**Background**

A salon chain wants a hair straightener for its own range, to use at the chair and to sell over the counter. It is a corded, hand-held iron: two hinged arms with heated plates, and keys and a display to set the temperature. Stylists pick it up and put it down all day, and turn it in the hand as they follow the hair.

**Goals**

- Take a section of dry hair 80 mm wide in one pass, and press evenly on a strand up to 1 mm thick, with up to 10 N at the plates.
- Heat from 20 to 180 °C within 30 s anywhere from 220 to 240 V. The top setting is 230 °C.
- Open unaided to at least 40 mm between the tips, and shut with no more than 7 N at mid-grip before the plates meet.
- Keep the shut tips in line sideways within 1.5 mm.
- Let the cord follow the hand round without end.
- No key may be pressed by laying the iron on a table.

**Constraints**

- At most 330 mm long with the cord's exit; arms at most 32 mm wide and 34 mm thick when shut.
- Under 200 g without cord and plug.
- BS 1363 plug; at least 2 m of cord; no earth, so double insulation to IEC 60335-2-23.
- If the temperature control fails, heating must stop for good.
- The cord's anchorage must stand a pull of 100 N and a twist of 0.25 N m.
- It must survive a 1 m drop on a hard floor, and a 100 N squeeze at mid-grip on a thick braid.
- A brief touch on the outside of the hot end must not burn.
- 50,000 a year, at a middle price: cost matters, but it must look and feel right in a salon.

Processes and suppliers are open.

The designer's answer:

**What a strand of hair asks of two arms**

An 80 mm section of hair needs plates a little longer than that, so I take 90 x 24 mm. With the pivot at the rear, the plates run from 129 to 219 mm ahead of it and the tip lies at 227 mm. An opening of 13 degrees gives 2 x 227 x sin 6.5° = 51 mm between the tips.

Hinged arms don't shut parallel on hair. With a 1 mm strand at the plates' middle, 174 mm from the pivot, the gap is 0.74 mm at the rear and 1.26 mm at the front. Plates fixed in the arms would pinch the rear edge of the strand and slide over the front. So each plate floats: it snaps into a carrier that stands on two silicone pads 60 mm apart, and can sink or rock by 1 mm before the carrier's pegs meet the shell.

The hand has the short lever. Ten newtons at the plates needs about 30 N at mid-grip, 69 mm from the pivot, spring included. When both plates have sunk 0.6 mm at their rear ends, ridges on the inner covers meet and take the rest. On a thick braid they can't meet, and a 100 N squeeze puts (100 x 69 - 363) / 174 = 38 N on the plate. The 363 N mm is the spring's moment.

**Hot at one end, held at the other**

One plate weighs 12 g and its heater 3.5 g, so 160 K takes about 14 J/K x 160 = 2.2 kJ per arm. A heater with a steady 80 W would need 28 s before any losses. I choose an alumina element of a stock size, 70 x 10 x 1.3 mm, at 320 ohm cold. It starts at 230² / 320 = 165 W and falls to about 90 W as it heats.

Glue between heater and plate would have to shear: over 70 mm and 210 K, aluminium outgrows alumina by some 0.24 mm. Two sprung steel leaves press the heater instead. They bear under T-shaped rails on the plate's back, and the carrier's hooks hold the outside of the same rails. One extruded section gives face, rolled edges and rails, so the plate is sawn, polished and given a ceramic coat.

A one-piece arm would look cleaner, but glass-filled PBT, which I want for the grip, melts near 225 °C. A whole arm in PPS would cost more and need spraying all over. So I split the arm at 125.5 mm. The handles and tail cover are PBT-GF30; the nose shells and inner covers are PPS-GF40, sprayed, and the carriers LCP-GF30. The nose's tongue lies in the handle under two screws. A 1.2 mm rib on each side ties the tongue's flange through the bulkhead to the shell, because the thin bulkhead alone would have to carry the plate's force in bending.

**Four leads past a hinge**

The cord enters the base arm and the board sits in the control arm, under the keys, so four leads cross the hinge. A torsion spring round the pivot would fill the 12 mm between the inner lugs, just where they pass. I put a compression coil 15.5 mm ahead of the pivot, between seats in the two covers. It is 0.9 mm wire, 6.8 mm outside, with 10 active coils and a free length of 25.5 mm. At 2.76 N/mm it gives 14 N at 20.4 mm (open) and 23 N at 17 mm (shut). The leads run through a rounded port behind the pivot, and a closed tunnel keeps them off the metal barrel.

Sideways aim depends on the pivot's fit. The ears are drilled and reamed to 4.5 mm after moulding, in one stroke per handle, for a turned 4.47 mm barrel. A play of 0.03 mm over bearings 20.8 and 17.3 mm long gives 0.03 x (1/20.8 + 1/17.3) x 227 = 0.7 mm at the tip, and 0.24 mm of side play adds to it. A play of 0.1 mm would give 2.4 mm. The barrel is 0.1 mm longer than the distance across its seats, so its screw can't pinch the ears.

**A cord that never winds up**

A fixed cord twists a little more with every turn of the wrist. A swivel with a stop would do the same, only later. So live runs through a centre pin and neutral through a ring, each under a bronze leaf. Pin, ring and a ferrule crimped on the sheath are fixed to the cord first. Then a stiff PA6 core is moulded round them, a glossy elbow over that, and a soft slotted guard over core and cord. The ferrule, bedded in the core, takes pull and twist, so the electrical joints don't.

**Mains without an earth**

Three layers of polyimide film wrap heaters, fuse, thermistor and their leads, to 7 mm beyond the plates. The thermistor sits in the control arm and the thermal fuse in the base arm, so if one heater dies, either the sensor or the fuse still watches the other. The keys' symbols end 0.35 mm below the arm's crown, and a flange stops each key under the panel. Three studs of the panel are heat-staked inside the handle, so it stays over the live board if its bond fails.

**Making 50,000 a year**

At this volume every tool should pay. Shells, panel, keys, caps and carriers are injection moulded, which asks for even walls (1.6 mm in the shells), draft, and slides at the cap seats and the pivot's tunnel. Clamps, shims and contacts come from progressive dies, and float pads from compression moulds. Heaters, sensor, fuse, film, display, switches, screws and the plugged cord are bought.

Heater, shim and clamps go into each plate, the probes into their paste, and the carrier snaps on. The control handle gets lens, panel, keys and board, with the leads already threaded and soldered. Each nose goes into its handle, the plate module hooks under it, and the cover is screwed down. Swivel and tail cover close the base. Last come spring, barrel, screw and caps, then the electrical tests.

**Against the brief**

- Hair section: met, 90 mm of plate for 80 mm of hair. Even pressure: the float covers the 0.5 mm wedge; this and the 10 N are to be tested on hair.
- 180 °C in 30 s: estimated at 25 s at 230 V and 28 s at 220 V. Heaters of 360 ohm cold would need 31 s at 220 V; those of 320 ohm cut that to 31 x 320 / 360 = 28 s, to be timed at 220 V with the weakest heater the supplier may send.
- 230 °C: to be tested, with its firmware. In heavy use at full power the fuse may reach 244 °C, or 250 °C with a strong heater, and it holds only 245 °C. So the firmware has to halve the power above 210 °C: the fuse then runs 10 K over the plate instead of 20 K, at 240 °C. Whether the fuse keeps that margin of 5 K, and whether 45 W an arm keeps the plates at 230 °C on hair, is part of the test.
- Opening: met, 51 mm against 40 mm. Closing: met, 2.9 N open and 23.4 x 15.5 / 69 = 5.3 N shut, which leaves 1.7 N of the 7 N for friction and the leads.
- Tips in line: to be measured. The pivot allows about 1 mm, and any play in the two nose joints adds to it. The screws' clearance alone would let each nose swing 0.1 x 106 / 7.7 = 1.4 mm, so it must be screwed down in a jig, hard against its handle.
- Endless swivel: met, nothing stops pin or ring; the wear of their contacts is to be tested. Keys on a table: met, a key reaches its switch only 0.35 mm below the crown.
- Size: met, 297 of 330 mm long, 28.4 of 32 mm wide over the hinge caps, 30 of 34 mm thick.
- Mass: estimated at 155 g; to be weighed.
- Plug and cord: met, BS 1363 and 2.5 m.
- Double insulation: to be tested. Different parts on the boards keep 2.5 mm between their copper, but the ends of the rectifier diode are 1.7 mm apart and those of two sense resistors 1.8 mm. Across a single part that is allowed if the iron stays safe with the gap bridged, so the tests must bridge each of the three.
- Control failure: to be tested. The fuse should open with the plate near 290 °C, above the melting point of PPS (about 280 °C), and long use at 230 °C is hard on PPS too. So both carriers are a glass-filled LCP that melts above 320 °C; it costs more, and its hooks need testing, also after long use at 230 °C.
- Cord anchorage: estimated at 130 N and 0.35 N m; to be tested.
- 100 N squeeze: the nose joint sees 38 N, or the bending of 56 N if the braid lies at the plates' front end, and should bear about 100 N; to be tested.
- 1 m drop: missed. In the worst attitudes the nose joint and the handle's bosses are at their limit. Both must be thickened until the drops leave a margin, though the white shells may then show sink marks. The front bosses stand only 0.4 mm from the tongue's tunnel, so the joint has to be laid out anew to make room, and then dropped.
- Brief touch: to be tested. Carrier and air gap separate plate and shell.
- Price: not costed. Parts, tools and assembly must be priced at 50,000 a year before release. Look and feel: for stylists to judge on a sample.

Two smaller points stay open. The display lies over a warm regulator, so it is bought in an 80 °C grade; how warm it gets must be measured. The tail cover's thin hood is weak. It lies sheltered under the control handle, but covers mains leads, so it must be thickened with the joints.

**Not yet fit to fall**

The model that follows still lacks the thicker joints and hood. They hold up its release, for safety.

design.py (build123d, millimetres) builds the pieces and their assembly, and ends with product, the parts list, where each made piece names the folder of its shop programs. Its other words: bodies: what moves as one, the first standing still; joins: how the copies of a body hold; joints: a tree, each at 0 in the pose drawn; holds_by: the pair that keeps a setting, or hand, or load; flexible: thin and springy; stops: copies that meet at the end of a range; springs: their two ends; cables: drawn only; order: each copy with the way it comes from, and how far; show: about six seconds of the product at work; stands: false if it is held, hung or bolted down; set: formed after fitting; bends: pressed aside as the other moves; yearly: how many are made in a year; spec: the ratings, loads, sizes and flows of such a product. Part 1 of 2:

FILE: design.py
"""Corded digital hair straightener.

The pieces of an arm share one frame: x runs from the pivot to the tip, z from the plane where the plates meet to the arm's back.
"""
import math

from build123d import *


CUT = Mode.SUBTRACT
DRAFT, PLAY = 0.7, 0.2
OPEN, LEAN, SWIVEL_TURN, PIVOT_HEIGHT = 13, 20, 50, 66

# Shells. Rows: x, half width, height above the rim, fullness (0.5 is round)
WALL = 1.6
RIM, BACK = 3.5, 15
TAIL, SEAM, TIP = -36, 125.5, 227
HIGH, FULL = BACK - RIM, 0.8
GRIP = [(12, 13.9, HIGH, FULL), (40, 13.6, HIGH, FULL), (70, 13.4, HIGH, FULL), (100, 13.6, HIGH, FULL), (SEAM + 1, 13.8, HIGH, FULL)]
BASE_ROWS = [(TAIL - 1, 9.1, 9.1, 0.5), (-27, 11.4, 10.3, 0.6), (-17, 12.9, 11.1, 0.66), (-4, 13.7, HIGH, 0.74), *GRIP]
CONTROL_ROWS = [(-30, 10.5, 11.2, 0.62), (-19, 12.5, 11.4, 0.72), (-4, 13.7, HIGH, FULL), *GRIP]
CONTROL_TAIL = [(-3, RIM), (-18, 9.5), (-29, 14)]
NOSE_HALF, NOSE_R, SHOULDER_R = 14, 24, 9
DOME_L, DOME_AXIS, RIM_R = 10.5, 6, 1.2
SCOOP_HALF, SCOOP_DEPTH, SCOOP_L, SCOOP_R = 12, 2.4, 8.5, 0.8
DOME_X = TIP - DOME_L
DOME_AT = Pos(DOME_X, 0, RIM - DOME_AXIS)

# Hinge and spring
CAP_D, CAP_FACE, CAP_DOME = 17, 14.2, 0.4
HINGE_R = CAP_D / 2 + PLAY
EAR_IN, EAR_FLOOR, EAR_OUT, EAR_BORE = 8.9, 10.4, 12.6, 13.6
LUG_R, LUG_IN = 4.5, 6.2
HINGE_RIBS, RIB_T = [(-13, -5, 9.9), (-6.4, 0, 6.5), (0, 18, 4), (17, 20.5, 5.8)], 1.6  # from, to and depth
CAP_HOLLOW, BARB_X, BARB_W, BARB_T, BARB, BARB_L = 0.5, 5.6, 3, 0.7, 0.35, EAR_OUT - EAR_IN + 0.05
PIVOT_BORE, PIVOT_PLAY = 4.5, 0.03
BARREL_D, BARREL_HEAD, BARREL_SLOT, BARREL_THREAD, BARREL_HOLE = PIVOT_BORE - PIVOT_PLAY, (7.5, 1.8), (1.5, 1), 7, 9.5
BARREL_L = 2 * EAR_FLOOR + 0.1
STOP_X, STOP_Z = -22, 7.6
HOOD_X, HOOD_Z, HOOD_T = -HINGE_R - 0.05, 7.3, 1.4
SHIELD_HALF, SHIELD_ROOM, PORT_X, PORT = 3.7, (5, 8), -6.2, (3, 6.5)
SPRING_X, SEAT_D, SEAT_BORE = 15.5, 11.2, 8.8
SEAT_FLOOR, SPRING_D, SPRING_WIRE, SPRING_COILS, SPRING_FREE = 8.5, 6.8, 0.9, 10, 25.5  # 14 N open, 23 N shut
SEAT_BACK = SEAT_FLOOR + 1.5
SPRING_FITTED = 2 * (SEAT_FLOOR * math.cos(math.radians(OPEN / 2)) + SPRING_X * math.sin(math.radians(OPEN / 2)))

# Covers and screws (2.2 mm thread-forming, pan head)
COVER_FACE, COVER_HALF, COVER_FLAT, COVER_START, COVER_END = 1.8, 13.3, 11.3, HINGE_R + 0.4, 128.3
LABEL, GUARD_RIDGE, GUARD_Z = (52, 113, 8.3), (123.4, 126), 0.6
SCREW_Y, HEAD_BORE = 7.7, 4.6
FRONT_SCREWS = [(121.3, y) for y in (SCREW_Y, -SCREW_Y)]
REAR_SCREWS = [(22, y) for y in (SCREW_Y, -SCREW_Y)]
TAIL_SCREWS = [(-20.5, y) for y in (8.6, -8.6)]
BOSS_D, WELL_D, PILOT_D, CLEAR_D = 5.1, 6.9, 1.8, 2.4
HEAD_Z, WELL_Z, TONGUE_Z, TAIL_HEAD_Z, PILOT_END = 3.8, 5.2, 6.4, 1.9, 12.3
LIP_Y, TONGUE_X, TONGUE_HALF, BULKHEAD_X, TUNNEL_HALF, TUNNEL_TOP = 11.6, 115, 11.6, 126.7, 3.6, 11.6
SEAL_T, SEAL_HOLE, SEAL_Z, SEAL_SQUEEZE = 3, 3.2, 8.5, 0.6

# Plates
PLATE_X, PLATE_L, PLATE_W, PLATE_R = 128.7, 90, 24, 2.5
PLATE_END, PLATE_MID = PLATE_X + PLATE_L, PLATE_X + PLATE_L / 2
PLATE_T, SKIRT, RAIL_Y, RAIL_T, RAIL_LIP, RAIL_TOP = 1.4, 3.2, 5.5, 1, 1.3, 5.6
HEATER, FILM = (70, 10, 1.3), 0.15  # stock MCH element
HEATER_OHMS, WIRE_D = 320, 1.1  # cold; leads with PTFE insulation
HEATER_Z, HEATER_BACK = PLATE_T + FILM + HEATER[2] / 2, PLATE_T + 2 * FILM + HEATER[2]
HEATER_X = PLATE_MID - HEATER[0] / 2
SLEEVE_X, WRAP_END = (HEATER_X - 3, HEATER_X + HEATER[0] + 0.5), PLATE_X - 7  # the film covers every lead to 7 beyond the plate
SHIM_T, SHIM_W, CRADLE_L, CRADLE_R, CRADLE_NOTCH = 0.4, 10.6, 12, 1, 1
FUSE_D, FUSE_L, LEAD_Z = 4, 19, 6.6  # the length takes in the crimps
CRADLE_FLAT = FUSE_D + 2 * FILM - 2 * CRADLE_R
FUSE_Z = HEATER_BACK + SHIM_T + FILM + FUSE_D / 2
FUSE_TOP = FUSE_Z + FUSE_D / 2 + WIRE_D + FILM
SENSOR_X, SENSOR = PLATE_END - 3.2, (6, 3, 1.8)
PLATE_GAP, HEATER_GAP = 0.3, 0.5  # at each end
STRIP_T = 0.3
CLAMP_W, CLAMP_FLAT, CLAMP_WING, CLAMP_ANGLE, CLAMP_R, CLAMP_PITCH, STRIP_PILOT = 10.6, 6, 8.2, 6.3, 2, 45, 2
CLAMPS_X, CLAMP_REACH = (PLATE_MID - CLAMP_PITCH / 2, PLATE_MID + CLAMP_PITCH / 2), CLAMP_FLAT / 2 + CLAMP_WING + 0.2
CRESCENT_X, CRESCENT_R, CRESCENT_W, CRESCENT_Z = 222.5, 20, 21.6, (1.2, 3.2)
CARRIER_T, CARRIER_HALF, TAB_HALF, FLOAT = 1.2, 9.2, 2.3, 1
LEDGE_X, TAB_X, TAB_Z = 220.6, CRESCENT_X, 6.5
HOOKS_X, HOOK_L, HOOK_SPAN, HOOK_Y, HOOK_Z = (PLATE_MID - 22, PLATE_MID + 22), 6, 40, 7.1, 4.4
CARRIER_X, CARRIER_END, GUIDES_X = BULKHEAD_X + PLAY, PLATE_END + PLATE_GAP + 1, (133, PLATE_MID, 214)
GUIDE_Y, GUIDE_Z, TIE_T = CARRIER_HALF + 0.15, SKIRT + FLOAT + 0.5, 1.2
CARRIER_TOP = RAIL_TOP + CARRIER_T
GROOVE_HALF, GROOVE_TOP, PAD_POCKET = 2.8, 8.8, 7
GROOVE_ROOF = GROOVE_TOP - CARRIER_T
PADS_X, PAD_D, PAD_BORE, PEG_D, PAD_SQUEEZE = (PLATE_MID - 30, PLATE_MID + 30), 6.4, 3, 3.45, 0.5  # pads of 30 Shore A

# Controls
PANEL_X, PANEL_L, PANEL_HALF, PANEL_END_R = 65, 90, 7.3, 4
PANEL_Z, PLINTH_Z = 12.8, 11.6
GATE_ROOM = (2.2, 4)  # a pocket behind the panel's rear end takes its gate mark
STUDS, STUD_D, STUD_HEAD = [(x, 0) for x in (24.5, 86.5, 104)], 1.6, (3.2, 0.6)
KEY, KEY_R, KEY_TOP, KEY_PITCH, SYMBOL = (7.6, 6.8), 1.2, 14.5, 10.8, (4.2, 0.6)
KEYS_X = [45 + k * KEY_PITCH for k in (-1, 0, 1)]
KEY_FLANGE, KEY_PLAY, KEY_TRAVEL, SWITCH = 0.8, 0.3, 0.2, (4.2, 3.2, 2.5)
KEY_Z = PANEL_Z - KEY_PLAY
DISPLAY_X, WINDOW, LENS_TOP = 73.5, (17, 9.4), 14.6
DISPLAY, LENS_PLAY = (19, 10.4, 3.4), 0.3  # a segment LCD that is made to size
BOARD_X, BOARD_HALF, BOARD_Z, BOARD_T = (26, 111.8), 10.4, 6.8, 1.2
BOARD_NOTCH = (7, 5)
LIVE_PAD, NEUTRAL_PAD, SENSOR_PADS = (97, -8.3), (85.5, 8.3), [(66, 8.3), (69.5, 8.3)]
BASE_HEATER_PADS, CONTROL_HEATER_PADS = [(101, -8.3), (105.8, 2)], [(105.8, -8.3), (105.8, -1.5)]
BOARD_TOP = BOARD_Z + BOARD_T
BOARD_SCREWS, BOARD_BOSS, BOARD_PILOT, BOARD_HOLE = [(29.5, SCREW_Y), (60.5, -SCREW_Y), (108.5, SCREW_Y)], 4.1, 1.4, 2  # ST1.7

# Swivel, from the tail's end along its own axis, which lies in the base handle's rim
MOUTH = -0.3
ELBOW = [(MOUTH, 9), (-9, 8), (-15, 6.9), (-19.5, 5.1), (-22.5, 0)]
GUARD_AT, GUARD_TILT, GUARD_L, GUARD_D, GUARD_FLARE, CORD_D = (-15, 5), 23, 40, (11.5, 10.2, 8.5), 6, 6
SLOT_START, SLOT_PITCH, SLOT_W, SLOT_WEB, SLOTS = 9.5, 3, 1, 2, 10
GUARD_SEAT = Pos(GUARD_AT[0], 0, GUARD_AT[1]) * Rot(0, -GUARD_TILT, 0)
ELBOW_WALL, KEY_HOLE = 2.4, (-7.6, 2.2, 3.4)  # x, z and diameter
BULB = [(MOUTH + 0.35, 0), (MOUTH + 0.15, 6.6), (-17.5, 4), (-19.8, 1.8), (-19.8, 0)]
STUB_D, STUB_L, STUB_GROOVE = 8.4, 4, (7.6, 1, 2.6)
FERRULE_AF, FERRULE_BORE, FERRULE_Z, SHEATH_END, CORE_D = 6.4, 5.4, (-5, -1), -7.5, 2.3
NECK_D, FLANGE_D = 10, 13
RING_D, RING_T, RING_X, RING_HOLE, RING_EYE = 7, 0.5, (-5, 7.4), 3, (-3.4, 1.3)
JOURNAL_D, JOURNAL_END = RING_D - 2 * RING_T, 8.9
PIN_D, PIN_X, PIN_CUP, PIN_GROOVE = 2.5, (-1.5, 15), (1.4, 3.5), (2.1, 4, 5.2)
SOCKET_X, SOCKET, SOCKET_R = -12.3, (16, 14, 1.2), 4
CONTACT_W, CONTACT_FOOT, CONTACT_ROOT, CONTACT_TIP, CONTACT_R, CONTACT_FLARE = 3.6, 4.4, 2, 1.5, 1, 25
RIVET_D, RIVET_HOLE, RIVET_AT = 1.2, 1.3, 2.6  # from the leaf's root
SOCKET_LIVE, SOCKET_NEUTRAL = (-3.3, 4.5), (3.3, -4.5)
CLIP_X, CLIP_T, CLIP_W, CLIP_GRIP = -8.3, 1.2, 4, 0.1
RING_LEAF, PIN_LEAF = (14, 9), (8.3, 30)  # length and slope


def sin(degrees):
    return math.sin(math.radians(degrees))


def cos(degrees):
    return math.cos(math.radians(degrees))


def drafted(sketch, z0, z1, mode=Mode.ADD, taper=DRAFT):
    """Extrudes the sketch from z0, narrowing by the draft toward z1."""
    solids = extrude(sketch.sketch, abs(z1 - z0), dir=(0, 0, 1), mode=Mode.PRIVATE).solids()
    if taper:
        solids = [s.draft(s.faces().sort_by(Axis.Z)[1:-1], Plane.XY, taper) for s in solids]
    add([Pos(0, 0, z0) * (s if z1 > z0 else s.mirror(Plane.XY)) for s in solids], mode=mode)


def blocks(points, length, width, z0, z1, mode=Mode.ADD, taper=DRAFT, radius=0):
    with BuildSketch() as sketch, Locations(points):
        RectangleRounded(length, width, radius) if radius else Rectangle(length, width)
    drafted(sketch, z0, z1, mode, taper)


def bars(x0, x1, y0, y1, z0, z1, mode=Mode.ADD, taper=DRAFT):
    """A block from y0 to y1 on each side of the arm; one block across the middle if y0 is 0."""
    middles = [(y0 + y1) / 2, -(y0 + y1) / 2] if y0 else [0]
    blocks([((x0 + x1) / 2, y) for y in middles], x1 - x0, y1 - y0 if y0 else 2 * y1, z0, z1, mode, taper)


def posts(points, d, z0, z1, mode=Mode.ADD, taper=DRAFT):
    with BuildSketch() as sketch, Locations(points):
        Circle(d / 2)
    drafted(sketch, z0, z1, mode, taper)


def section(x, half, high, full, wall=0, rim=RIM):
    """The D-shaped outline across an arm, inset by wall."""
    half, high, shoulder = half - wall, high - wall, 0.3 + 0.68 * full
    side = [(half, 0), (half - 0.025 * high, shoulder * high), (full * half, (1.6 - shoulder / 2) * high)]
    poles = [(x, y, rim + z) for y, z in side] + [(x, -y, rim + z) for y, z in side[::-1]]
    return Wire([Edge.make_bezier(*poles), Edge.make_line(poles[-1], poles[0])])


def skin(rows, wall=0, rim=RIM):
    """The smooth body through the rows, lofted at even steps."""
    guides = [Edge.make_spline([Vector(row[0], row[k]) for row in rows]) for k in (1, 2, 3)]
    steps = [k / 23 for k in range(24)]
    return Solid.make_loft([section((guides[0] @ t).X, *((g @ t).Y for g in guides), wall, rim) for t in steps])


def nose_section(wall=0):
    """Crown and flanks of one radius, with round shoulders; z counts from the dome's axis, which lies under the rim."""
    with BuildSketch(Plane.YZ) as outline:
        with Locations((0, DOME_AXIS + HIGH - NOSE_R)):
            Circle(NOSE_R - wall)
        for side in (1, -1):
            with Locations((side * (NOSE_HALF - NOSE_R), DOME_AXIS - 1)):
                Circle(NOSE_R - wall, mode=Mode.INTERSECT)
        split(bisect_by=Plane.XZ.offset(0.5 - DOME_AXIS), keep=Keep.BOTTOM)
        fillet(outline.vertices().group_by(Axis.Y)[-1], SHOULDER_R - wall)
    return outline.sketch


def dome(outline, length):
    """The outline, turned about the dome's axis and stretched to reach that length at the rim."""
    reach = math.sqrt(outline.bounding_box().max.Z ** 2 - DOME_AXIS**2)
    with BuildPart(mode=Mode.PRIVATE) as end:
        revolve(outline, Axis.Y, 90)
        scale(by=(length / reach, 1, 1), about=(0, 0, 0))
    return DOME_AT * end.part


def nose_skin(wall=0):
    with BuildPart(mode=Mode.PRIVATE) as nose:
        extrude(DOME_AT * nose_section(wall), DOME_X - TONGUE_X + 1, dir=(-1, 0, 0))
        add(dome(nose_section(wall), DOME_L - wall))
        split(bisect_by=Plane.XY.offset(RIM))
    return nose.part


def oval(grow, z0, z1, mode=Mode.ADD):
    """The panel's outline: two long arcs and two round ends."""
    reach, step = PANEL_L / 2 - PANEL_END_R, PANEL_HALF - PANEL_END_R
    big = (reach**2 + step**2) / (2 * step)
    x, y = reach * (1 + (PANEL_END_R + grow) / big), (PANEL_END_R + grow) * (1 - step / big)
    with BuildSketch() as sketch:
        with BuildLine():
            for s in (1, -1):
                ThreePointArc((PANEL_X - x, s * y), (PANEL_X, s * (PANEL_HALF + grow)), (PANEL_X + x, s * y))
                ThreePointArc((PANEL_X + s * x, -y), (PANEL_X + s * (PANEL_L / 2 + grow), 0), (PANEL_X + s * x, y))
        make_face()
    drafted(sketch, z0, z1, mode)


def across(d, y0, y1):
    """A cylinder on the pivot's axis."""
    return Solid.make_cylinder(d / 2, abs(y1 - y0), Plane((0, y0, 0), z_dir=(0, y1 - y0, 0)))


def along(d, x0, x1, z=0):
    """A cylinder along the arm."""
    return Solid.make_cylinder(d / 2, x1 - x0, Plane((x0, 0, z), z_dir=(1, 0, 0)))


def lead(path, d):
    """A round lead along the path."""
    return Solid.sweep(Face(Wire.make_circle(d / 2, Plane(path @ 0, z_dir=path % 0))), path)


def bent(points):
    with BuildLine(mode=Mode.PRIVATE) as path:
        FilletPolyline(*points, radius=2)
    return path.wire()


def turned(points):
    """Revolves the outline (x, radius) about the x axis."""
    with BuildSketch() as outline:
        Polygon(*points, align=None)
    revolve(outline.sketch, Axis.X)


def bosses(points, z):
    """Screw bosses that rise from the shell to z, each tied to the side wall by a rib."""
    posts(points, BOSS_D, BACK, z)
    blocks([(x, math.copysign(11.5, y)) for x, y in points], 1.3, 5, BACK, z + 0.6)


def spring_rests():
    """Two ribs that back the spring's seat; the leads run between them."""
    bars(SPRING_X - 2, SPRING_X + 2, 2.8, 3.9, BACK, SEAT_BACK)


def pilots(points, z, end=PILOT_END, d=PILOT_D):
    posts(points, d, z, end, CUT, taper=0.5)


def wells(points, top, seat, floor, mode=CUT):
    """Counterbores and clearance holes for the screws of a cover."""
    posts(points, HEAD_BORE + 0.1, top, seat, mode)
    posts(points, CLEAR_D, seat, floor, mode, taper=0)


def socket_seat(axis):
    """Slotted blocks and a rest for the socket board, in a shell whose rim is at axis."""
    x, edge = SOCKET_X + SOCKET[2] / 2, axis + SOCKET[1] / 2 + 0.15
    bars(x - 2.1, x + 2.1, SOCKET[0] / 2 - 1.5, SOCKET[0] / 2 + 1.5, axis + HIGH, axis)
    blocks([(x, 0)], SOCKET[2] + 0.45, SOCKET[0] + 0.5, axis, edge, CUT)
    blocks([(x, 0)], 4, 1.3, axis + HIGH, edge)


def lead_clip():
    """A slotted rib that pinches the neutral lead, so that the hinge doesn't work its solder joint."""
    place, z = [(CLIP_X, SOCKET_NEUTRAL[1])], RIM + SOCKET_NEUTRAL[0]
    blocks(place, CLIP_T, CLIP_W, BACK, z - 1.5)
    blocks(place, 2 * CLIP_T, WIRE_D - CLIP_GRIP, z - 1.5, z + WIRE_D / 2, CUT)


def steady(axis):
    """Half of the second bearing, which keeps the swivel from tilting off its contacts."""
    x0, x1 = TAIL + RING_X[1] + 0.3, TAIL + JOURNAL_END + 0.1
    bars(x0, x1, 0, 14, axis + HIGH, axis)
    add(along(JOURNAL_D + 0.3, x0 - 1, x1 + 1, axis), mode=CUT)


def bearing(rim):
    return along(NECK_D + 2 * PLAY, TAIL - 2, TAIL + WALL + 0.5, rim)


def tail_shell(rim):
    """The base handle's skin, closed by the end wall in which the swivel's neck turns."""
    with BuildPart(mode=Mode.PRIVATE) as room:
        add(skin(BASE_ROWS, WALL, rim))
        bars(TAIL + WALL, SEAM + 5, 0, 20, rim, rim + BACK, Mode.INTERSECT)
    return skin(BASE_ROWS, 0, rim) - room.part - bearing(rim)


def cap_seat(side):
    """The cap's seat in an outer ear, the well for the pivot's heads and two slots for the barbs."""
    with BuildPart(mode=Mode.PRIVATE) as seat:
        add(across(2 * HINGE_R, side * EAR_OUT, side * 60))
        add(across(EAR_BORE, side * EAR_FLOOR, side * EAR_OUT))
        with Locations([(s * (BARB_X + BARB_T / 2 - 0.35), side * (EAR_IN + 0.5), 0) for s in (1, -1)]):
            Box(BARB_T + 0.8, 2, BARB_W + 2 * PLAY)
    return seat.part


def ears(radius, y0, y1, rows):
    """A round-ended ear on each side, from the pivot into the shell."""
    with BuildPart(mode=Mode.PRIVATE) as pair:
        with BuildSketch(Plane.XZ):
            with BuildLine():
                end = CenterArc((0, 0), radius, 181, 178)
                Polyline(end @ 1, (radius + BACK * sin(1), BACK), (-radius - BACK * sin(1), BACK), end @ 0)
            make_face()
        extrude(amount=20, both=True)
        bars(-20, 20, y0, y1, BACK, -radius - 1, Mode.INTERSECT, taper=0.55)
        add(Solid.make_box(40, 40, 20, Plane((-20, -20, RIM))) - skin(rows, WALL / 3), mode=CUT)
    return pair.part


def reamed(moulding):
    """The pivot's bore, cut through both ears of a handle in one stroke."""
    with BuildPart() as handle:
        add(moulding)
        add(across(PIVOT_BORE, -20, 20), mode=CUT)
    return handle.part


def base_moulding():
    with BuildPart() as handle:
        bosses(FRONT_SCREWS, TONGUE_Z)
        bosses(REAR_SCREWS, WELL_Z)
        posts(TAIL_SCREWS, BOSS_D, BACK, RIM)
        spring_rests()
        socket_seat(RIM)
        lead_clip()
        steady(RIM)
        blocks([(TAIL + JOURNAL_END, 0)], 4, CONTACT_W + 0.6, RIM, RIM + RING_D / 2 + 1.5, CUT)
        add(skin(BASE_ROWS, WALL / 2), mode=Mode.INTERSECT)
        add(tail_shell(RIM))
        bars(TAIL, SEAM, 0, 20, RIM, BACK + 1, Mode.INTERSECT)
        add(ears(CAP_D / 2, EAR_IN - 0.15, EAR_OUT + 0.5, BASE_ROWS))
        add([cap_seat(1), cap_seat(-1)], mode=CUT)
        pilots(FRONT_SCREWS, TONGUE_Z)
        pilots(REAR_SCREWS, WELL_Z)
        pilots(TAIL_SCREWS, RIM, TAIL_HEAD_Z + 7.5)
    return handle.part


def make_base_handle():
    return reamed(base_moulding())


def below_control_rim():
    """All that lies on the plate side of the control handle's rim, which sweeps up over the tail cover."""
    with BuildPart(mode=Mode.PRIVATE) as below:
        with BuildSketch(Plane.XZ):
            with BuildLine():
                sweep_up = Spline(CONTROL_TAIL)
                Polyline(sweep_up @ 1, sweep_up @ 1 + (-0.3, 3), (-200, BACK + 2), (-200, -100), (300, -100), (300, RIM), sweep_up @ 0)
            make_face()
        extrude(amount=100, both=True)
    return below.part

def panel_seat(mode=CUT):
    """The panel's rebate, with holes for its studs and windows for keys and display; the keys' gate marks have room at its ends."""
    oval(0.25, BACK + 1, PANEL_Z, mode)
    blocks([(KEYS_X[1], 0)], 2 * KEY_PITCH + KEY[0] + 3.2, KEY[1] + 2.1, PANEL_Z, PLINTH_Z - 0.5, mode, radius=KEY_R + 1)
    blocks([(DISPLAY_X, 0)], WINDOW[0] - 1, WINDOW[1] - 1, PANEL_Z, PLINTH_Z - 0.5, mode, radius=0.6)
    posts(STUDS, STUD_D + PLAY, PANEL_Z, PLINTH_Z - 0.5, mode)

def control_moulding():
    with BuildPart() as handle:
        posts([(STOP_X * cos(OPEN) + STOP_Z * sin(OPEN), 0)], 3, BACK, STOP_Z)
        split(bisect_by=Plane(Rot(0, OPEN, 0) * Pos(0, 0, STOP_Z)))
        bosses(FRONT_SCREWS, TONGUE_Z)
        bosses(REAR_SCREWS, WELL_Z)
        spring_rests()
        for x0, x1, z in HINGE_RIBS:
            bars(x0, x1, SCREW_Y - RIB_T / 2, SCREW_Y + RIB_T / 2, BACK, z)
        posts(BOARD_SCREWS, BOARD_BOSS, BACK, BOARD_TOP)
        oval(1.4, BACK, PLINTH_Z)
        add(skin(CONTROL_ROWS, WALL / 2), mode=Mode.INTERSECT)
        add(skin(CONTROL_ROWS) - skin(CONTROL_ROWS, WALL) - below_control_rim() - across(2 * HINGE_R, -20, 20))
        bars(TAIL, SEAM, 0, 20, RIM, BACK + 1, Mode.INTERSECT)
        add(ears(LUG_R, LUG_IN, EAR_IN - 0.1, CONTROL_ROWS))
        panel_seat()
        blocks([(PANEL_X - (PANEL_L + GATE_ROOM[0]) / 2 + 0.4, 0)], *GATE_ROOM, PLINTH_Z, PANEL_Z + 1, CUT)
        pilots(FRONT_SCREWS, TONGUE_Z)
        pilots(REAR_SCREWS, WELL_Z)
        pilots(BOARD_SCREWS, BOARD_TOP, BOARD_Z + 5.5, BOARD_PILOT)
    return handle.part


def make_control_handle():
    return reamed(control_moulding())


def hood(wall=0):
    """The tail cover's hood over the pivot, between the inner ears; with wall, the room under it."""
    with BuildPart(mode=Mode.PRIVATE) as solid:
        with BuildSketch(Plane.XZ):
            Polygon((HOOD_X - 2, -RIM), (CAP_D / 2 - wall, -RIM), (CAP_D / 2 - wall - 0.3, HOOD_Z - wall), (HOOD_X - 2, HOOD_Z - wall), align=None)
        extrude(amount=20, both=True)
        fillet(solid.edges().filter_by(Axis.Y).group_by(Axis.Z)[-1].sort_by(Axis.X)[-1], HOOD_Z - wall)
        bars(-20, 20, 0, LUG_IN - PLAY + wall, -RIM, BACK, Mode.INTERSECT)
    return solid.part


def shield_room():
    """The tunnel in the tail cover that keeps the leads off the pivot barrel."""
    with BuildPart(mode=Mode.PRIVATE) as room:
        blocks([(0, (SHIELD_ROOM[1] - SHIELD_ROOM[0]) / 2)], *SHIELD_ROOM, -LUG_IN - 0.5, 40, taper=-0.55, radius=2.4)
    return Rot(90, 0, 0) * room.part


def tail_wells():
    wells(TAIL_SCREWS, HOOD_Z, -TAIL_HEAD_Z, -RIM)


def make_tail_cover():
    """In the frame of the shut control arm. The leads leave behind the pivot, through a port with rounded lips."""
    with BuildPart() as roof:
        bars(-SHIELD_HALF, SHIELD_HALF, 0, 10, HOOD_Z, -RIM)
        fillet(roof.edges().filter_by(Axis.Y).group_by(Axis.Z)[0], 2)
        add(hood(), mode=Mode.INTERSECT)
        add(hood() - hood(HOOD_T))
        add(shield_room(), mode=CUT)
        blocks([(PORT_X, 0)], *PORT, HOOD_Z + 1, HOOD_Z - HOOD_T - 1, CUT, taper=0, radius=1.4)
        fillet(roof.edges(Select.LAST).filter_by(Plane.XY), 0.6)
    with BuildPart() as cover:
        socket_seat(-RIM)
        steady(-RIM)
        posts(TAIL_SCREWS, WELL_D + 0.2, BACK - 2 * RIM, -RIM)
        add(skin(BASE_ROWS, WALL / 2, -RIM), mode=Mode.INTERSECT)
        add(tail_shell(-RIM))
        bars(TAIL, HOOD_X, 0, 20, -RIM, BACK, Mode.INTERSECT)
        add(roof.part)
        posts([(STOP_X, 0)], 4.5, STOP_Z - 1, STOP_Z)
        tail_wells()
    return cover.part


def tab_pocket(x0=LEDGE_X - 1):
    """The pocket behind the scoop that catches the carrier's tab."""
    return Solid.make_box(TAB_X + 0.4 - x0, 2 * (TAB_HALF + PLAY), CARRIER_T + FLOAT + PLAY, Plane((x0, -TAB_HALF - PLAY, TAB_Z)))


def make_nose_shell():
    """A rib on each side ties the tongue's flange, through the bulkhead, to the shell and the first guide."""
    with BuildPart() as tongue:
        bars(TONGUE_X, SEAM + 1, 0, TUNNEL_HALF + 1.3, WELL_Z, BACK)
        add(nose_skin(WALL + 0.15), mode=Mode.INTERSECT)
        bars(TONGUE_X + 1, SEAM + 1, 0, TONGUE_HALF, WELL_Z, TONGUE_Z)
        posts(FRONT_SCREWS, CLEAR_D, TONGUE_Z, WELL_Z, CUT, taper=0)
    with BuildPart() as room:
        add(nose_skin(WALL))
        bars(SEAM - 1, LEDGE_X, 0, 15, RIM - 1, BACK, Mode.INTERSECT)
        bars(SEAM - 2, BULKHEAD_X + 0.1, 0, 15, BACK, WELL_Z, CUT)
        for x in GUIDES_X:
            bars(x - 0.6, x + 0.6, GUIDE_Y, 15, BACK, GUIDE_Z, CUT)
        bars(SEAM + 0.5, GUIDES_X[0], GUIDE_Y, GUIDE_Y + TIE_T, BACK, GUIDE_Z, CUT)
    with BuildPart() as nose:
        add(nose_skin())
        fillet(nose.edges().group_by(Axis.Z)[0].sort_by(Axis.X)[1:], RIM_R)
        add(dome(Face(section(0, SCOOP_HALF, SCOOP_DEPTH + 0.5, FULL, rim=DOME_AXIS - 0.5)), SCOOP_L), mode=CUT)
        fillet(nose.edges(Select.LAST).group_by(Axis.Z)[0].sort_by(Axis.X)[1:], SCOOP_R)
        bars(SEAM, TIP + 5, 0, 20, RIM - 1, BACK + 1, Mode.INTERSECT)
        add(room.part, mode=CUT)
        add(tongue.part)
        bars(TONGUE_X - 1, BULKHEAD_X + 1, 0, TUNNEL_HALF, RIM, TUNNEL_TOP, CUT)
        add(tab_pocket(), mode=CUT)
    return nose.part


def spring_pocket():
    """The spring's seat in a cover; its floor is square to the spring when the arms are open."""
    with BuildPart(mode=Mode.PRIVATE) as pocket:
        posts([(SPRING_X, 0)], SEAT_BORE + 0.3, 0, SEAT_FLOOR + 1, taper=5.5)
        split(bisect_by=Plane(Pos(SPRING_X, 0, SEAT_FLOOR) * Rot(0, OPEN / 2, 0)), keep=Keep.BOTTOM)
    return pocket.part


def make_inner_cover():
    with BuildPart() as cover:
        with BuildSketch(Plane.YZ.offset(COVER_START)):
            edge = [(COVER_HALF, RIM), (COVER_HALF - 0.1, RIM - 0.9), (COVER_FLAT, COVER_FACE)]
            Polygon(*[(-y, z) for y, z in edge], *edge[::-1], align=None)
        extrude(amount=COVER_END - COVER_START - 0.4)
        with BuildSketch(mode=Mode.PRIVATE) as guard:
            with BuildLine():
                ThreePointArc((GUARD_RIDGE[0], -NOSE_HALF), (GUARD_RIDGE[1], 0), (GUARD_RIDGE[0], NOSE_HALF))
                Polyline((GUARD_RIDGE[0], NOSE_HALF), (COVER_END, NOSE_HALF), (COVER_END, -NOSE_HALF), (GUARD_RIDGE[0], -NOSE_HALF))
            make_face()
            fillet(guard.vertices(), 1)
        drafted(guard, RIM, GUARD_Z, taper=8)
        blocks([((LABEL[0] + LABEL[1]) / 2, 0)], LABEL[1] - LABEL[0], 2 * LABEL[2], COVER_FACE, COVER_FACE + 0.25, CUT, taper=10)
        bars(BOARD_X[0] + 1, BOARD_X[1] - 1, LIP_Y - 1, LIP_Y, RIM, RIM + 1.5)
        posts(FRONT_SCREWS + REAR_SCREWS, WELL_D, RIM, WELL_Z)
        posts([(SPRING_X, 0)], SEAT_D + 1, COVER_FACE, COVER_FACE - 0.8, taper=45)
        posts([(SPRING_X, 0)], SEAT_D, RIM, SEAT_BACK, taper=5.5)
        add(spring_pocket(), mode=CUT)
        wells(FRONT_SCREWS + REAR_SCREWS, 0, HEAD_Z, WELL_Z)
    return cover.part


def make_hinge_cap():
    """Along z, from the face that lies on the ear. The barbs slope behind, so that it can be prised off the pivot."""
    r, crown, x = CAP_D / 2, CAP_FACE - EAR_OUT, BARB_X + BARB_T
    with BuildPart() as cap:
        with BuildSketch(Plane.XZ):
            Polygon((BARB_X - 0.1, 0), (BARB_X, -BARB_L - 1.4), (x - 0.15, -BARB_L - 1.4), (x + BARB, -BARB_L - 0.5), (x + BARB, -BARB_L - 0.3), (x, -BARB_L), (x, 0), align=None)
            mirror(about=Plane.YZ)
        extrude(amount=BARB_W, both=True)
        bars(-r, r, 0, BARB_W / 2, 0, -2 * BARB_L, Mode.INTERSECT)
        with BuildSketch(Plane.XZ) as dome:
            with BuildLine():
                Polyline((0, crown), (0, CAP_HOLLOW), (BARB_X - 1.5, CAP_HOLLOW), (BARB_X - 1, 0), (r, 0), (r - 0.05, crown - CAP_DOME))
                TangentArc((0, crown), (r - 0.05, crown - CAP_DOME), tangent=(1, 0))
            make_face()
            fillet(dome.vertices().group_by(Axis.Y)[-2], 0.5)
        revolve(axis=Axis.Z)
    return cap.part


def make_pivot_barrel():
    """Along z, from under its head; a screwdriver holds it by the slot."""
    with BuildPart() as barrel:
        with BuildSketch(Plane.XZ):
            head, r = BARREL_HEAD[0] / 2, BARREL_D / 2
            Polygon((0, -BARREL_HEAD[1]), (head, -BARREL_HEAD[1]), (head, 0), (r, 0), (r, BARREL_L - 0.3), (r - 0.3, BARREL_L),
                    (1.5, BARREL_L), (1.5, BARREL_L - BARREL_THREAD), (1.25, BARREL_L - BARREL_THREAD),
                    (1.25, BARREL_L - BARREL_HOLE), (0, BARREL_L - BARREL_HOLE - 0.75), align=None)
        revolve(axis=Axis.Z)
        blocks([(0, 0)], 2 * BARREL_HEAD[0], BARREL_SLOT[0], -BARREL_HEAD[1], BARREL_SLOT[1] - BARREL_HEAD[1], CUT, taper=0)
    return barrel.part


def make_opening_spring():
    with BuildPart() as spring:
        with BuildSketch():
            Circle(SPRING_D / 2)
            Circle(SPRING_D / 2 - SPRING_WIRE, mode=CUT)
        extrude(amount=SPRING_FITTED)
    return spring.part


def make_plate():
    """Extruded: a face with rolled edges, and two T rails that hold the clamps inside and the carrier outside."""
    half, rail, lip = PLATE_W / 2, RAIL_Y + RAIL_T, RAIL_TOP - RAIL_T
    with BuildPart() as plate:
        with BuildSketch(Plane.YZ.offset(PLATE_X)) as profile:
            side = [(half, 0), (half, SKIRT), (half - 1.2, SKIRT), (half - 1.2, PLATE_T), (rail, PLATE_T), (rail, lip), (rail + RAIL_LIP, lip),
                    (rail + RAIL_LIP, RAIL_TOP), (RAIL_Y - RAIL_LIP, RAIL_TOP), (RAIL_Y - RAIL_LIP, lip), (RAIL_Y, lip), (RAIL_Y, PLATE_T)]
            Polygon(*side, *[(-y, z) for y, z in side[::-1]], align=None)
            small = [v for v in profile.vertices() if v.Y > 0]
            fillet(profile.vertices().group_by(Axis.Y)[0], PLATE_R)
            fillet(small, 0.4)
        extrude(amount=PLATE_L)
    return plate.part


def hook_windows(mode=CUT):
    """Slots that let the carrier's side walls spring, and through which the mould reaches the hooks."""
    for x in HOOKS_X:
        bars(x - HOOK_SPAN / 2, x + HOOK_SPAN / 2, CARRIER_HALF - 2 * CARRIER_T, CARRIER_HALF - CARRIER_T, CARRIER_TOP, HOOK_Z, mode, taper=0)


def probe_groove(mode=CUT):
    """The groove for the leads, the chamber over the fuse, and the pocket for the sensor's pad."""
    bars(CARRIER_X, SENSOR_X, 0, GROOVE_HALF, RAIL_TOP, GROOVE_ROOF, mode, taper=0)
    blocks([(PLATE_MID, 0)], FUSE_L + 2, 2 * GROOVE_HALF, RAIL_TOP, FUSE_TOP + 0.1, mode, taper=0)
    posts([(SENSOR_X, 0)], PAD_POCKET, RAIL_TOP, GROOVE_ROOF, mode, taper=0)


def end_stops(x0, x1, z):
    """Pins that reach down between the plate's rails, before and behind what lies from x0 to x1."""
    for x in (x0 - HEATER_GAP - 1, x1 + HEATER_GAP + 1):
        bars(x - 1, x + 1, RAIL_Y - RAIL_LIP - 1.3, RAIL_Y - RAIL_LIP - 0.2, RAIL_TOP, z)


def make_plate_carrier():
    """Floats with the plate, and keeps heater, clamps, fuse and thermistor in their places; pegs carry the pads."""
    front, wall, ridge = PLATE_END + PLATE_GAP, CARRIER_HALF - CARRIER_T, GROOVE_HALF + CARRIER_T
    with BuildPart() as carrier:
        bars(CARRIER_X, CARRIER_END, 0, CARRIER_HALF, RAIL_TOP, CARRIER_TOP, taper=0)
        bars(CARRIER_X, CARRIER_END, wall, CARRIER_HALF, RAIL_TOP, RIM, taper=0)
        bars(CARRIER_X, PLATE_X - PLATE_GAP, RAIL_Y - RAIL_LIP, wall, RAIL_TOP, RIM, taper=0)
        bars(front, CARRIER_END, 0, CARRIER_HALF, CRESCENT_Z[1], RAIL_TOP, taper=0)
        bars(CARRIER_END - 0.5, TAB_X, 0, TAB_HALF, TAB_Z, TAB_Z + CARRIER_T)
        with BuildSketch(*[Plane.YZ.offset(x) for x in HOOKS_X]):
            Polygon((wall, RIM), (wall, HOOK_Z), (HOOK_Y, HOOK_Z), (HOOK_Y, HOOK_Z - 0.2), align=None)
            mirror(about=Plane.YZ)
        extrude(amount=HOOK_L / 2, both=True)
        hook_windows()
        end_stops(*SLEEVE_X, PLATE_T + 0.4)
        for x in CLAMPS_X:
            end_stops(x - CLAMP_REACH, x + CLAMP_REACH, HEATER_BACK + SHIM_T + 0.4)
        bars(CARRIER_X, SENSOR_X, 0, ridge, CARRIER_TOP, GROOVE_TOP, taper=0)
        blocks([(PLATE_MID, 0)], FUSE_L + 2 + 2 * CARRIER_T, 2 * ridge, GROOVE_TOP, FUSE_TOP + 0.1 + CARRIER_T, taper=2)
        posts([(SENSOR_X, 0)], PAD_POCKET + 2 * CARRIER_T, CARRIER_TOP, GROOVE_TOP, taper=0)
        probe_groove()
        bars(SLEEVE_X[1] + HEATER_GAP, SLEEVE_X[1] + HEATER_GAP + 2, SENSOR[2] / 2 + PLAY, GROOVE_HALF + 0.3, GROOVE_ROOF, PLATE_T + 0.4)
        posts([(SENSOR_X, 0)], PEG_D, GROOVE_ROOF, PLATE_T + SENSOR[2] + FLOAT)
        posts([(x, 0) for x in PADS_X], PEG_D, GROOVE_TOP, BACK - WALL - FLOAT)
        with BuildSketch(mode=Mode.PRIVATE) as crescent:
            with Locations((CRESCENT_X - CRESCENT_R, 0)):
                Circle(CRESCENT_R)
            with Locations((front, 0)):
                Rectangle(10, CRESCENT_W, align=(Align.MIN, Align.CENTER), mode=Mode.INTERSECT)
        drafted(crescent, *CRESCENT_Z[::-1])
    return carrier.part


def make_float_pad():
    with BuildPart() as pad:
        with BuildSketch():
            Circle(PAD_D / 2)
            Circle(PAD_BORE / 2, mode=CUT)
        extrude(amount=BACK - WALL - GROOVE_TOP + PAD_SQUEEZE)
    return pad.part


def make_sealing_pad():
    """Keeps hair and hot air from the board; the cover squeezes it, which closes its hole round four leads."""
    with BuildPart() as pad:
        extrude(Face(section(0, GRIP[-1][1] + SEAL_SQUEEZE, HIGH + 2 * SEAL_SQUEEZE, FULL, WALL, RIM - SEAL_SQUEEZE)), SEAL_T, dir=(1, 0, 0))
        add(along(SEAL_HOLE, 0, SEAL_T, SEAL_Z), mode=CUT)
    return pad.part


def strip(start, heading, flats, bends, radius, width, thickness=STRIP_T):
    """A strip that is bent in the x-z plane, from the straight lengths and the angles between them."""
    with BuildPart(mode=Mode.PRIVATE) as band:
        with BuildSketch(Plane.XZ):
            with BuildLine():
                run = PolarLine(start, flats[0], heading)
                for angle, flat in zip(bends, flats[1:]):
                    arc = JernArc(run @ 1, run % 1, radius + thickness / 2, angle)
                    run = PolarLine(arc @ 1, flat, direction=arc % 1)
            trace(line_width=thickness)
        extrude(amount=width / 2, both=True)
    return band.part


def make_heater_shim():
    """Lies between the heater's film and the clamps. Two tabs stand up as a cradle, which leads the heat round the fuse."""
    arc = math.pi / 2 * (CRADLE_R + SHIM_T / 2)
    leg = (SHIM_W - CRADLE_FLAT) / 2 - arc
    with BuildPart() as shim:
        with BuildSketch():
            with Locations((sum(SLEEVE_X) / 2 - PLATE_MID, 0)):
                Rectangle(SLEEVE_X[1] - SLEEVE_X[0], SHIM_W)
            with GridLocations(0, SHIM_W + CRADLE_FLAT, 1, 2):
                Rectangle(CRADLE_L + 2 * CRADLE_NOTCH, SHIM_W, mode=CUT)
        extrude(amount=SHIM_T)
        top = (-CRADLE_FLAT / 2 - CRADLE_R - SHIM_T / 2, SHIM_T + CRADLE_R + leg)
        add(Rot(0, 0, 90) * strip(top, -90, (leg, CRADLE_FLAT, leg), (90, 90), CRADLE_R, CRADLE_L, SHIM_T))
    return shim.part


def make_heater_clamp():
    """A bowed leaf: its middle lies on the shim, its wings bear under the rails' lips."""
    r = CLAMP_R + STRIP_T / 2
    tip = (-CLAMP_FLAT / 2 - r * sin(CLAMP_ANGLE) - CLAMP_WING * cos(CLAMP_ANGLE), STRIP_T / 2 + r * (1 - cos(CLAMP_ANGLE)) + CLAMP_WING * sin(CLAMP_ANGLE))
    with BuildPart() as clamp:
        add(strip(tip, -CLAMP_ANGLE, (CLAMP_WING, CLAMP_FLAT, CLAMP_WING), (CLAMP_ANGLE, CLAMP_ANGLE), CLAMP_R, CLAMP_W))
        Hole(STRIP_PILOT / 2)
    return clamp.part

def make_panel(staked=True):
    """Its studs are heat-staked inside the handle, so that it stays over the live board if the bond lets go."""
    head, high = STUD_HEAD
    with BuildPart() as panel:
        oval(0.05, PANEL_Z, BACK + 1)
        add(skin(CONTROL_ROWS), mode=Mode.INTERSECT)
        posts(STUDS, STUD_D, PANEL_Z, PLINTH_Z - (0 if staked else high * (head / STUD_D) ** 2))
        if staked:
            posts(STUDS, head, PLINTH_Z, PLINTH_Z - high, taper=10)
        keys = [(x, 0) for x in KEYS_X]
        blocks(keys, KEY[0] + 2 * PLAY, KEY[1] + 2 * PLAY, BACK, PANEL_Z, CUT, taper=0, radius=KEY_R + PLAY)
        blocks(keys, KEY[0] + 2.6, KEY[1] + 2.6, BACK + 0.2, BACK - 1, CUT, taper=45, radius=KEY_R + 1.3)
        window(LENS_PLAY, BACK + 0.1, CUT)
    return panel.part


def window(play, top, mode=Mode.ADD):
    """The display's window; it narrows outward, so that the panel traps the lens."""
    blocks([(DISPLAY_X, 0)], WINDOW[0] + 0.8 + play, WINDOW[1] + 0.8 + play, PANEL_Z, top, mode, taper=12, radius=1.4)


def make_lens():
    """Its ends are squared off, which leaves room for the gate mark."""
    with BuildPart() as lens:
        window(0, LENS_TOP)
        blocks([(DISPLAY_X, 0)], WINDOW[0] + 0.1, WINDOW[1] + 1, PANEL_Z, LENS_TOP, Mode.INTERSECT)
    return lens.part


def key_hollow(mode=CUT):
    blocks([(0, 0)], KEY[0] - 2.4, KEY[1] - 2.4, KEY_Z - 1, KEY_TOP - 1.2, mode, radius=0.5)


def key(symbol):
    middle = [(0, 0)]
    with BuildPart() as cap:
        blocks(middle, *KEY, KEY_Z, KEY_TOP, radius=KEY_R)
        fillet(cap.edges().group_by(Axis.Z)[-1], 0.4)
        blocks(middle, KEY[0] + 2 * KEY_FLANGE, KEY[1] + 2 * KEY_FLANGE, KEY_Z - 1, KEY_Z, radius=KEY_R + KEY_FLANGE)
        key_hollow()
        posts(middle, 2, KEY_TOP - 1.2, BOARD_TOP + SWITCH[2])
        drafted(symbol, KEY_TOP, KEY_TOP + 0.15, taper=0)
    return cap.part


def make_plus_key():
    with BuildSketch() as symbol:
        Rectangle(*SYMBOL)
        Rectangle(*SYMBOL, rotation=90)
    return key(symbol)


def make_minus_key():
    with BuildSketch() as symbol:
        Rectangle(*SYMBOL)
    return key(symbol)


def make_power_key():
    size, line = SYMBOL
    with BuildSketch() as symbol:
        Circle(size / 2)
        Circle(size / 2 - line, mode=CUT)
        Rectangle(size, 3 * line, align=(Align.MIN, Align.CENTER), mode=CUT)
        Rectangle(size / 2 + 0.2, line, align=(Align.MIN, Align.CENTER))
    return key(symbol)


def make_control_board():
    with BuildPart() as board:
        with BuildSketch():
            with Locations((sum(BOARD_X) / 2, 0)):
                RectangleRounded(BOARD_X[1] - BOARD_X[0], 2 * BOARD_HALF, 1)
            with Locations((BOARD_X[1], 0)):
                RectangleRounded(*BOARD_NOTCH, 1, mode=CUT)
            with Locations(BOARD_SCREWS):
                Circle(BOARD_HOLE / 2, mode=CUT)
        extrude(amount=BOARD_T)
    return board.part


def leaf_offset(leaf, d):
    """How far from the swivel's axis a contact's root stands, for its knee to touch diameter d."""
    return d / 2 + STRIP_T / 2 + leaf[0] * sin(leaf[1]) + (2 * CONTACT_R + STRIP_T) * (1 - cos(leaf[1]))


RING_OFFSET, PIN_OFFSET = leaf_offset(RING_LEAF, RING_D), leaf_offset(PIN_LEAF, PIN_D)
RIVETS = [(RING_OFFSET - RIVET_AT, 0), (RIVET_AT - PIN_OFFSET, 0)]


def make_socket_board():
    with BuildPart() as board:
        with BuildSketch():
            RectangleRounded(SOCKET[1], SOCKET[0], SOCKET_R)
            with Locations(RIVETS):
                Circle(RIVET_HOLE / 2, mode=CUT)
        extrude(amount=SOCKET[2])
    return board.part


def contact(leaf):
    """A foot that is riveted on the socket board and carries the spring's moment, and a sloping leaf with a flared tip."""
    flats = (CONTACT_FOOT - CONTACT_R - STRIP_T / 2, CONTACT_ROOT, leaf[0], CONTACT_TIP)
    with BuildPart() as spring:
        add(strip((STRIP_T / 2, CONTACT_FOOT), -90, flats, (90, leaf[1], -leaf[1] - CONTACT_FLARE), CONTACT_R, CONTACT_W))
        add(along(RIVET_HOLE, 0, STRIP_T, RIVET_AT), mode=CUT)
    return spring.part


def make_ring_contact():
    return contact(RING_LEAF)


def make_pin_contact():
    return contact(PIN_LEAF)


def make_swivel_pin():
    """The live core is crimped into the cup at its rear."""
    r, (x0, x1), (groove, g0, g1), (cup, deep) = PIN_D / 2, PIN_X, PIN_GROOVE, PIN_CUP
    with BuildPart() as pin:
        turned([(x0 + deep, 0), (x0 + deep, cup / 2), (x0, cup / 2), (x0, r), (g0, r), (g0, groove / 2), (g1, groove / 2), (g1, r), (x1 - 0.4, r), (x1, r - 0.4), (x1, 0)])
    return pin.part


def make_swivel_ring():
    """The neutral core is hooked through the eye and soldered, before any plastic is there."""
    with BuildPart() as ring:
        add(along(RING_D, *RING_X) - along(RING_D - 2 * RING_T, *RING_X))
        Hole(RING_HOLE / 2)
        posts([(RING_EYE[0], 0)], RING_EYE[1], 0, -RING_D, CUT, taper=0)
    return ring.part


def make_cord_clamp(bore=FERRULE_BORE):
    """A ferrule, crimped to a hexagon on the cord's sheath. Bedded in the core, it takes pull, push and twist."""
    with BuildPart() as clamp:
        with BuildSketch(Plane.XY.offset(FERRULE_Z[0])):
            RegularPolygon(FERRULE_AF / 2, 6, major_radius=False)
            if bore:
                Circle(bore / 2, mode=CUT)
        extrude(amount=FERRULE_Z[1] - FERRULE_Z[0])
    return clamp.part


def at(frame, *point):
    return list((frame * Pos(*point)).position)


def cord_core(y, x, z):
    """The way of a core from its side of the sheath to its joint at x, z."""
    start, knee = (Vector(at(GUARD_SEAT, 0, y, SHEATH_END + s)) for s in (1.5, -1.1))
    return bent([start, knee, (x - 3, 0, z), (x, 0, z)])


LIVE_CORE, NEUTRAL_CORE = cord_core(1.3, PIN_X[0], 0), cord_core(-1.3, RING_EYE[0] + 1, -3.9)


def cord_end():
    """The room that the cord takes in the mouldings: sheath, ferrule, both cores and their joints."""
    with BuildPart(mode=Mode.PRIVATE) as sheath:
        posts([(0, 0)], CORD_D, SHEATH_END, GUARD_L + 25, taper=0)
        add(make_cord_clamp(bore=0))
    return GUARD_SEAT * sheath.part + [lead(LIVE_CORE, CORE_D), lead(NEUTRAL_CORE, CORE_D), along(PIN_CUP[0], PIN_X[0], PIN_X[0] + PIN_CUP[1])]


def bullet():
    """The elbow's outline, with the flat on which the bend guard sits."""
    with BuildPart(mode=Mode.PRIVATE) as solid:
        with BuildSketch():
            with BuildLine():
                curve = Spline(ELBOW, tangents=[(-1, -0.1), (0, -1)])
                Polyline(curve @ 1, (MOUTH + 0.2, 0), curve @ 0)
            make_face()
        revolve(axis=Axis.X)
        split(bisect_by=Plane(GUARD_SEAT), keep=Keep.BOTTOM)
    return solid.part


def bulb():
    """The core's rear end; its front is the shoulder that bears on the tail."""
    with BuildPart(mode=Mode.PRIVATE) as solid:
        turned(BULB)
        split(bisect_by=Plane(GUARD_SEAT).offset(-ELBOW_WALL), keep=Keep.BOTTOM)
    return solid.part


def swivel_core_body():
    """Journals and flange for the tail; behind them a bulb round the cord's end, with a grooved stub for the guard."""
    neck, flange, bore, inside = NECK_D / 2, FLANGE_D / 2, JOURNAL_D / 2, WALL + 0.25
    stub, (groove, g0, g1) = STUB_D / 2, STUB_GROOVE
    with BuildPart(mode=Mode.PRIVATE) as spigot:
        turned([(-ELBOW_WALL - 1, 0), (-ELBOW_WALL - 1, stub), (g0, stub), (g0, groove / 2), (g1, groove / 2), (g1, stub), (STUB_L - 0.1, stub), (STUB_L, 0)])
    with BuildPart(mode=Mode.PRIVATE) as core:
        turned([(MOUTH - 1, 0), (MOUTH - 1, neck), (inside, neck), (inside + 0.05, flange), (inside + 1.7, flange), (inside + 1.8, bore), (JOURNAL_END, bore),
                (JOURNAL_END + 0.65, bore - 0.7), (JOURNAL_END + 0.7, 0)])
        add([bulb(), GUARD_SEAT * Rot(0, -90, 0) * spigot.part])
        add(Pos(KEY_HOLE[0], 0, KEY_HOLE[1]) * across(KEY_HOLE[2], -10, 10), mode=CUT)
    return core.part


def make_swivel_core():
    """Moulded round the pin, the ring and the cord's end."""
    with BuildPart() as core:
        add(swivel_core_body())
        for insert in (make_swivel_ring(), make_swivel_pin(), cord_end()):
            add(insert, mode=CUT)
    return core.part


def make_swivel_elbow():
    """Moulded over the core, and through its key hole."""
    with BuildPart() as elbow:
        add(bullet())
        add(swivel_core_body(), mode=CUT)
    return elbow.part


def make_bend_guard():
    """Along z, from the shoulder that meets the elbow; moulded over the core's stub and the cord."""
    root, waist, tip, bore = (d / 2 for d in (*GUARD_D, CORD_D))
    with BuildPart() as guard:
        with BuildSketch(Plane.XZ) as side:
            with BuildLine():
                flank = Line((tip, GUARD_L), (waist, GUARD_FLARE))
                TangentArc(flank @ 1, (root, 0), tangent=flank % 1)
                Polyline((root, 0), (bore, 0), (bore, GUARD_L), flank @ 0)
            make_face()
            fillet(side.vertices().group_by(Axis.Y)[-1].sort_by(Axis.X)[-1], 0.6)
        revolve(axis=Axis.Z)
        add(GUARD_SEAT.inverse() * swivel_core_body(), mode=CUT)
        for k in range(SLOTS):
            with Locations(Pos(0, 0, SLOT_START + k * SLOT_PITCH) * Rot(0, 0, 90 * k)), GridLocations(GUARD_D[0] + SLOT_WEB, 0, 2, 1):
                Box(GUARD_D[0], GUARD_D[0], SLOT_W, mode=CUT)
    return guard.part


def make_heater():
    with BuildPart() as heater, Locations((PLATE_MID, 0, HEATER_Z)):
        Box(*HEATER)
    return heater.part


def heater_lead(side):
    return [(x, 1.8 * side, z) for x, z in ((HEATER_X, HEATER_Z), (SLEEVE_X[0] - 1.2, HEATER_Z), (PLATE_X - 0.7, 4.6), (WRAP_END, 4.6))]


def make_heater_sleeve():
    """Three turns of film round the heater, folded shut at both ends, and wound on along both leads."""
    # It lies in thermal paste
    with BuildPart() as sleeve:
        bars(*SLEEVE_X, 0, HEATER[1] / 2 + FILM, PLATE_T, HEATER_BACK, taper=0)
        add([lead(bent(heater_lead(side)), WIRE_D + 2 * FILM) for side in (1, -1)])
        add([make_heater(), *(lead(bent(heater_lead(side)), WIRE_D) for side in (1, -1))], mode=CUT)
    return sleeve.part


def make_thermal_fuse():
    # It lies in paste in the shim's cradle. The can, its crimps and the lead that is folded back, with their film, are one body
    wrap = WIRE_D + 2 * FILM
    with BuildPart() as fuse:
        with BuildSketch(Plane.YZ.offset(PLATE_MID)):
            with Locations((0, FUSE_Z)):
                Circle(FUSE_D / 2 + FILM)
            with Locations((0, FUSE_TOP - wrap / 2)):
                Circle(wrap / 2)
        extrude(amount=FUSE_L / 2, both=True)
        with BuildSketch(Plane.YZ.offset(WRAP_END)), Locations((0, LEAD_Z)):
            SlotOverall(WIRE_D + wrap, wrap)
        extrude(amount=PLATE_MID - WRAP_END)
    return fuse.part


def make_thermistor():
    # The bead lies in paste on the plate's back, just past the heater's hot end; with its leads and their film as one body
    z = PLATE_T + SENSOR[2] / 2
    with BuildPart() as sensor:
        blocks([(SENSOR_X, 0)], *SENSOR[:2], PLATE_T, PLATE_T + SENSOR[2], taper=0)
        add(lead(bent([(WRAP_END, 0, LEAD_Z), (SLEEVE_X[1] - 1.2, 0, LEAD_Z), (SLEEVE_X[1] + 2.3, 0, z), (SENSOR_X, 0, z)]), SENSOR[2] - 0.1))
    return sensor.part


def make_display():
    with BuildPart() as display:
        blocks([(DISPLAY_X, 0)], *DISPLAY[:2], 0, DISPLAY[2], taper=0)
    return display.part


def make_switch_body():
    with BuildPart() as body:
        blocks([(0, 0)], *SWITCH[:2], 0, SWITCH[2] - 0.7, taper=0)
        posts([(0, 0)], 2.3, SWITCH[2] - 0.7, 1 - KEY_TRAVEL, CUT, taper=0)
    return body.part


def make_switch_plunger():
    with BuildPart() as plunger:
        posts([(0, 0)], 2.2, 1, SWITCH[2], taper=0)
    return plunger.part


def screw(d, length, head, high, point):
    with BuildPart() as bolt:
        with BuildSketch(Plane.XZ):
            Polygon((0, -length), (point[0] / 2, -length), (d / 2, point[1] - length), (d / 2, 0), (head / 2, 0), (head / 2, high / 2), (head / 3, high), (0, high), align=None)
        revolve(axis=Axis.Z)
        with Locations((0, 0, high)):
            for turn in (0, 90):
                Box(head / 2, 0.5, high, rotation=(0, 0, turn), mode=CUT)
    return bolt.part
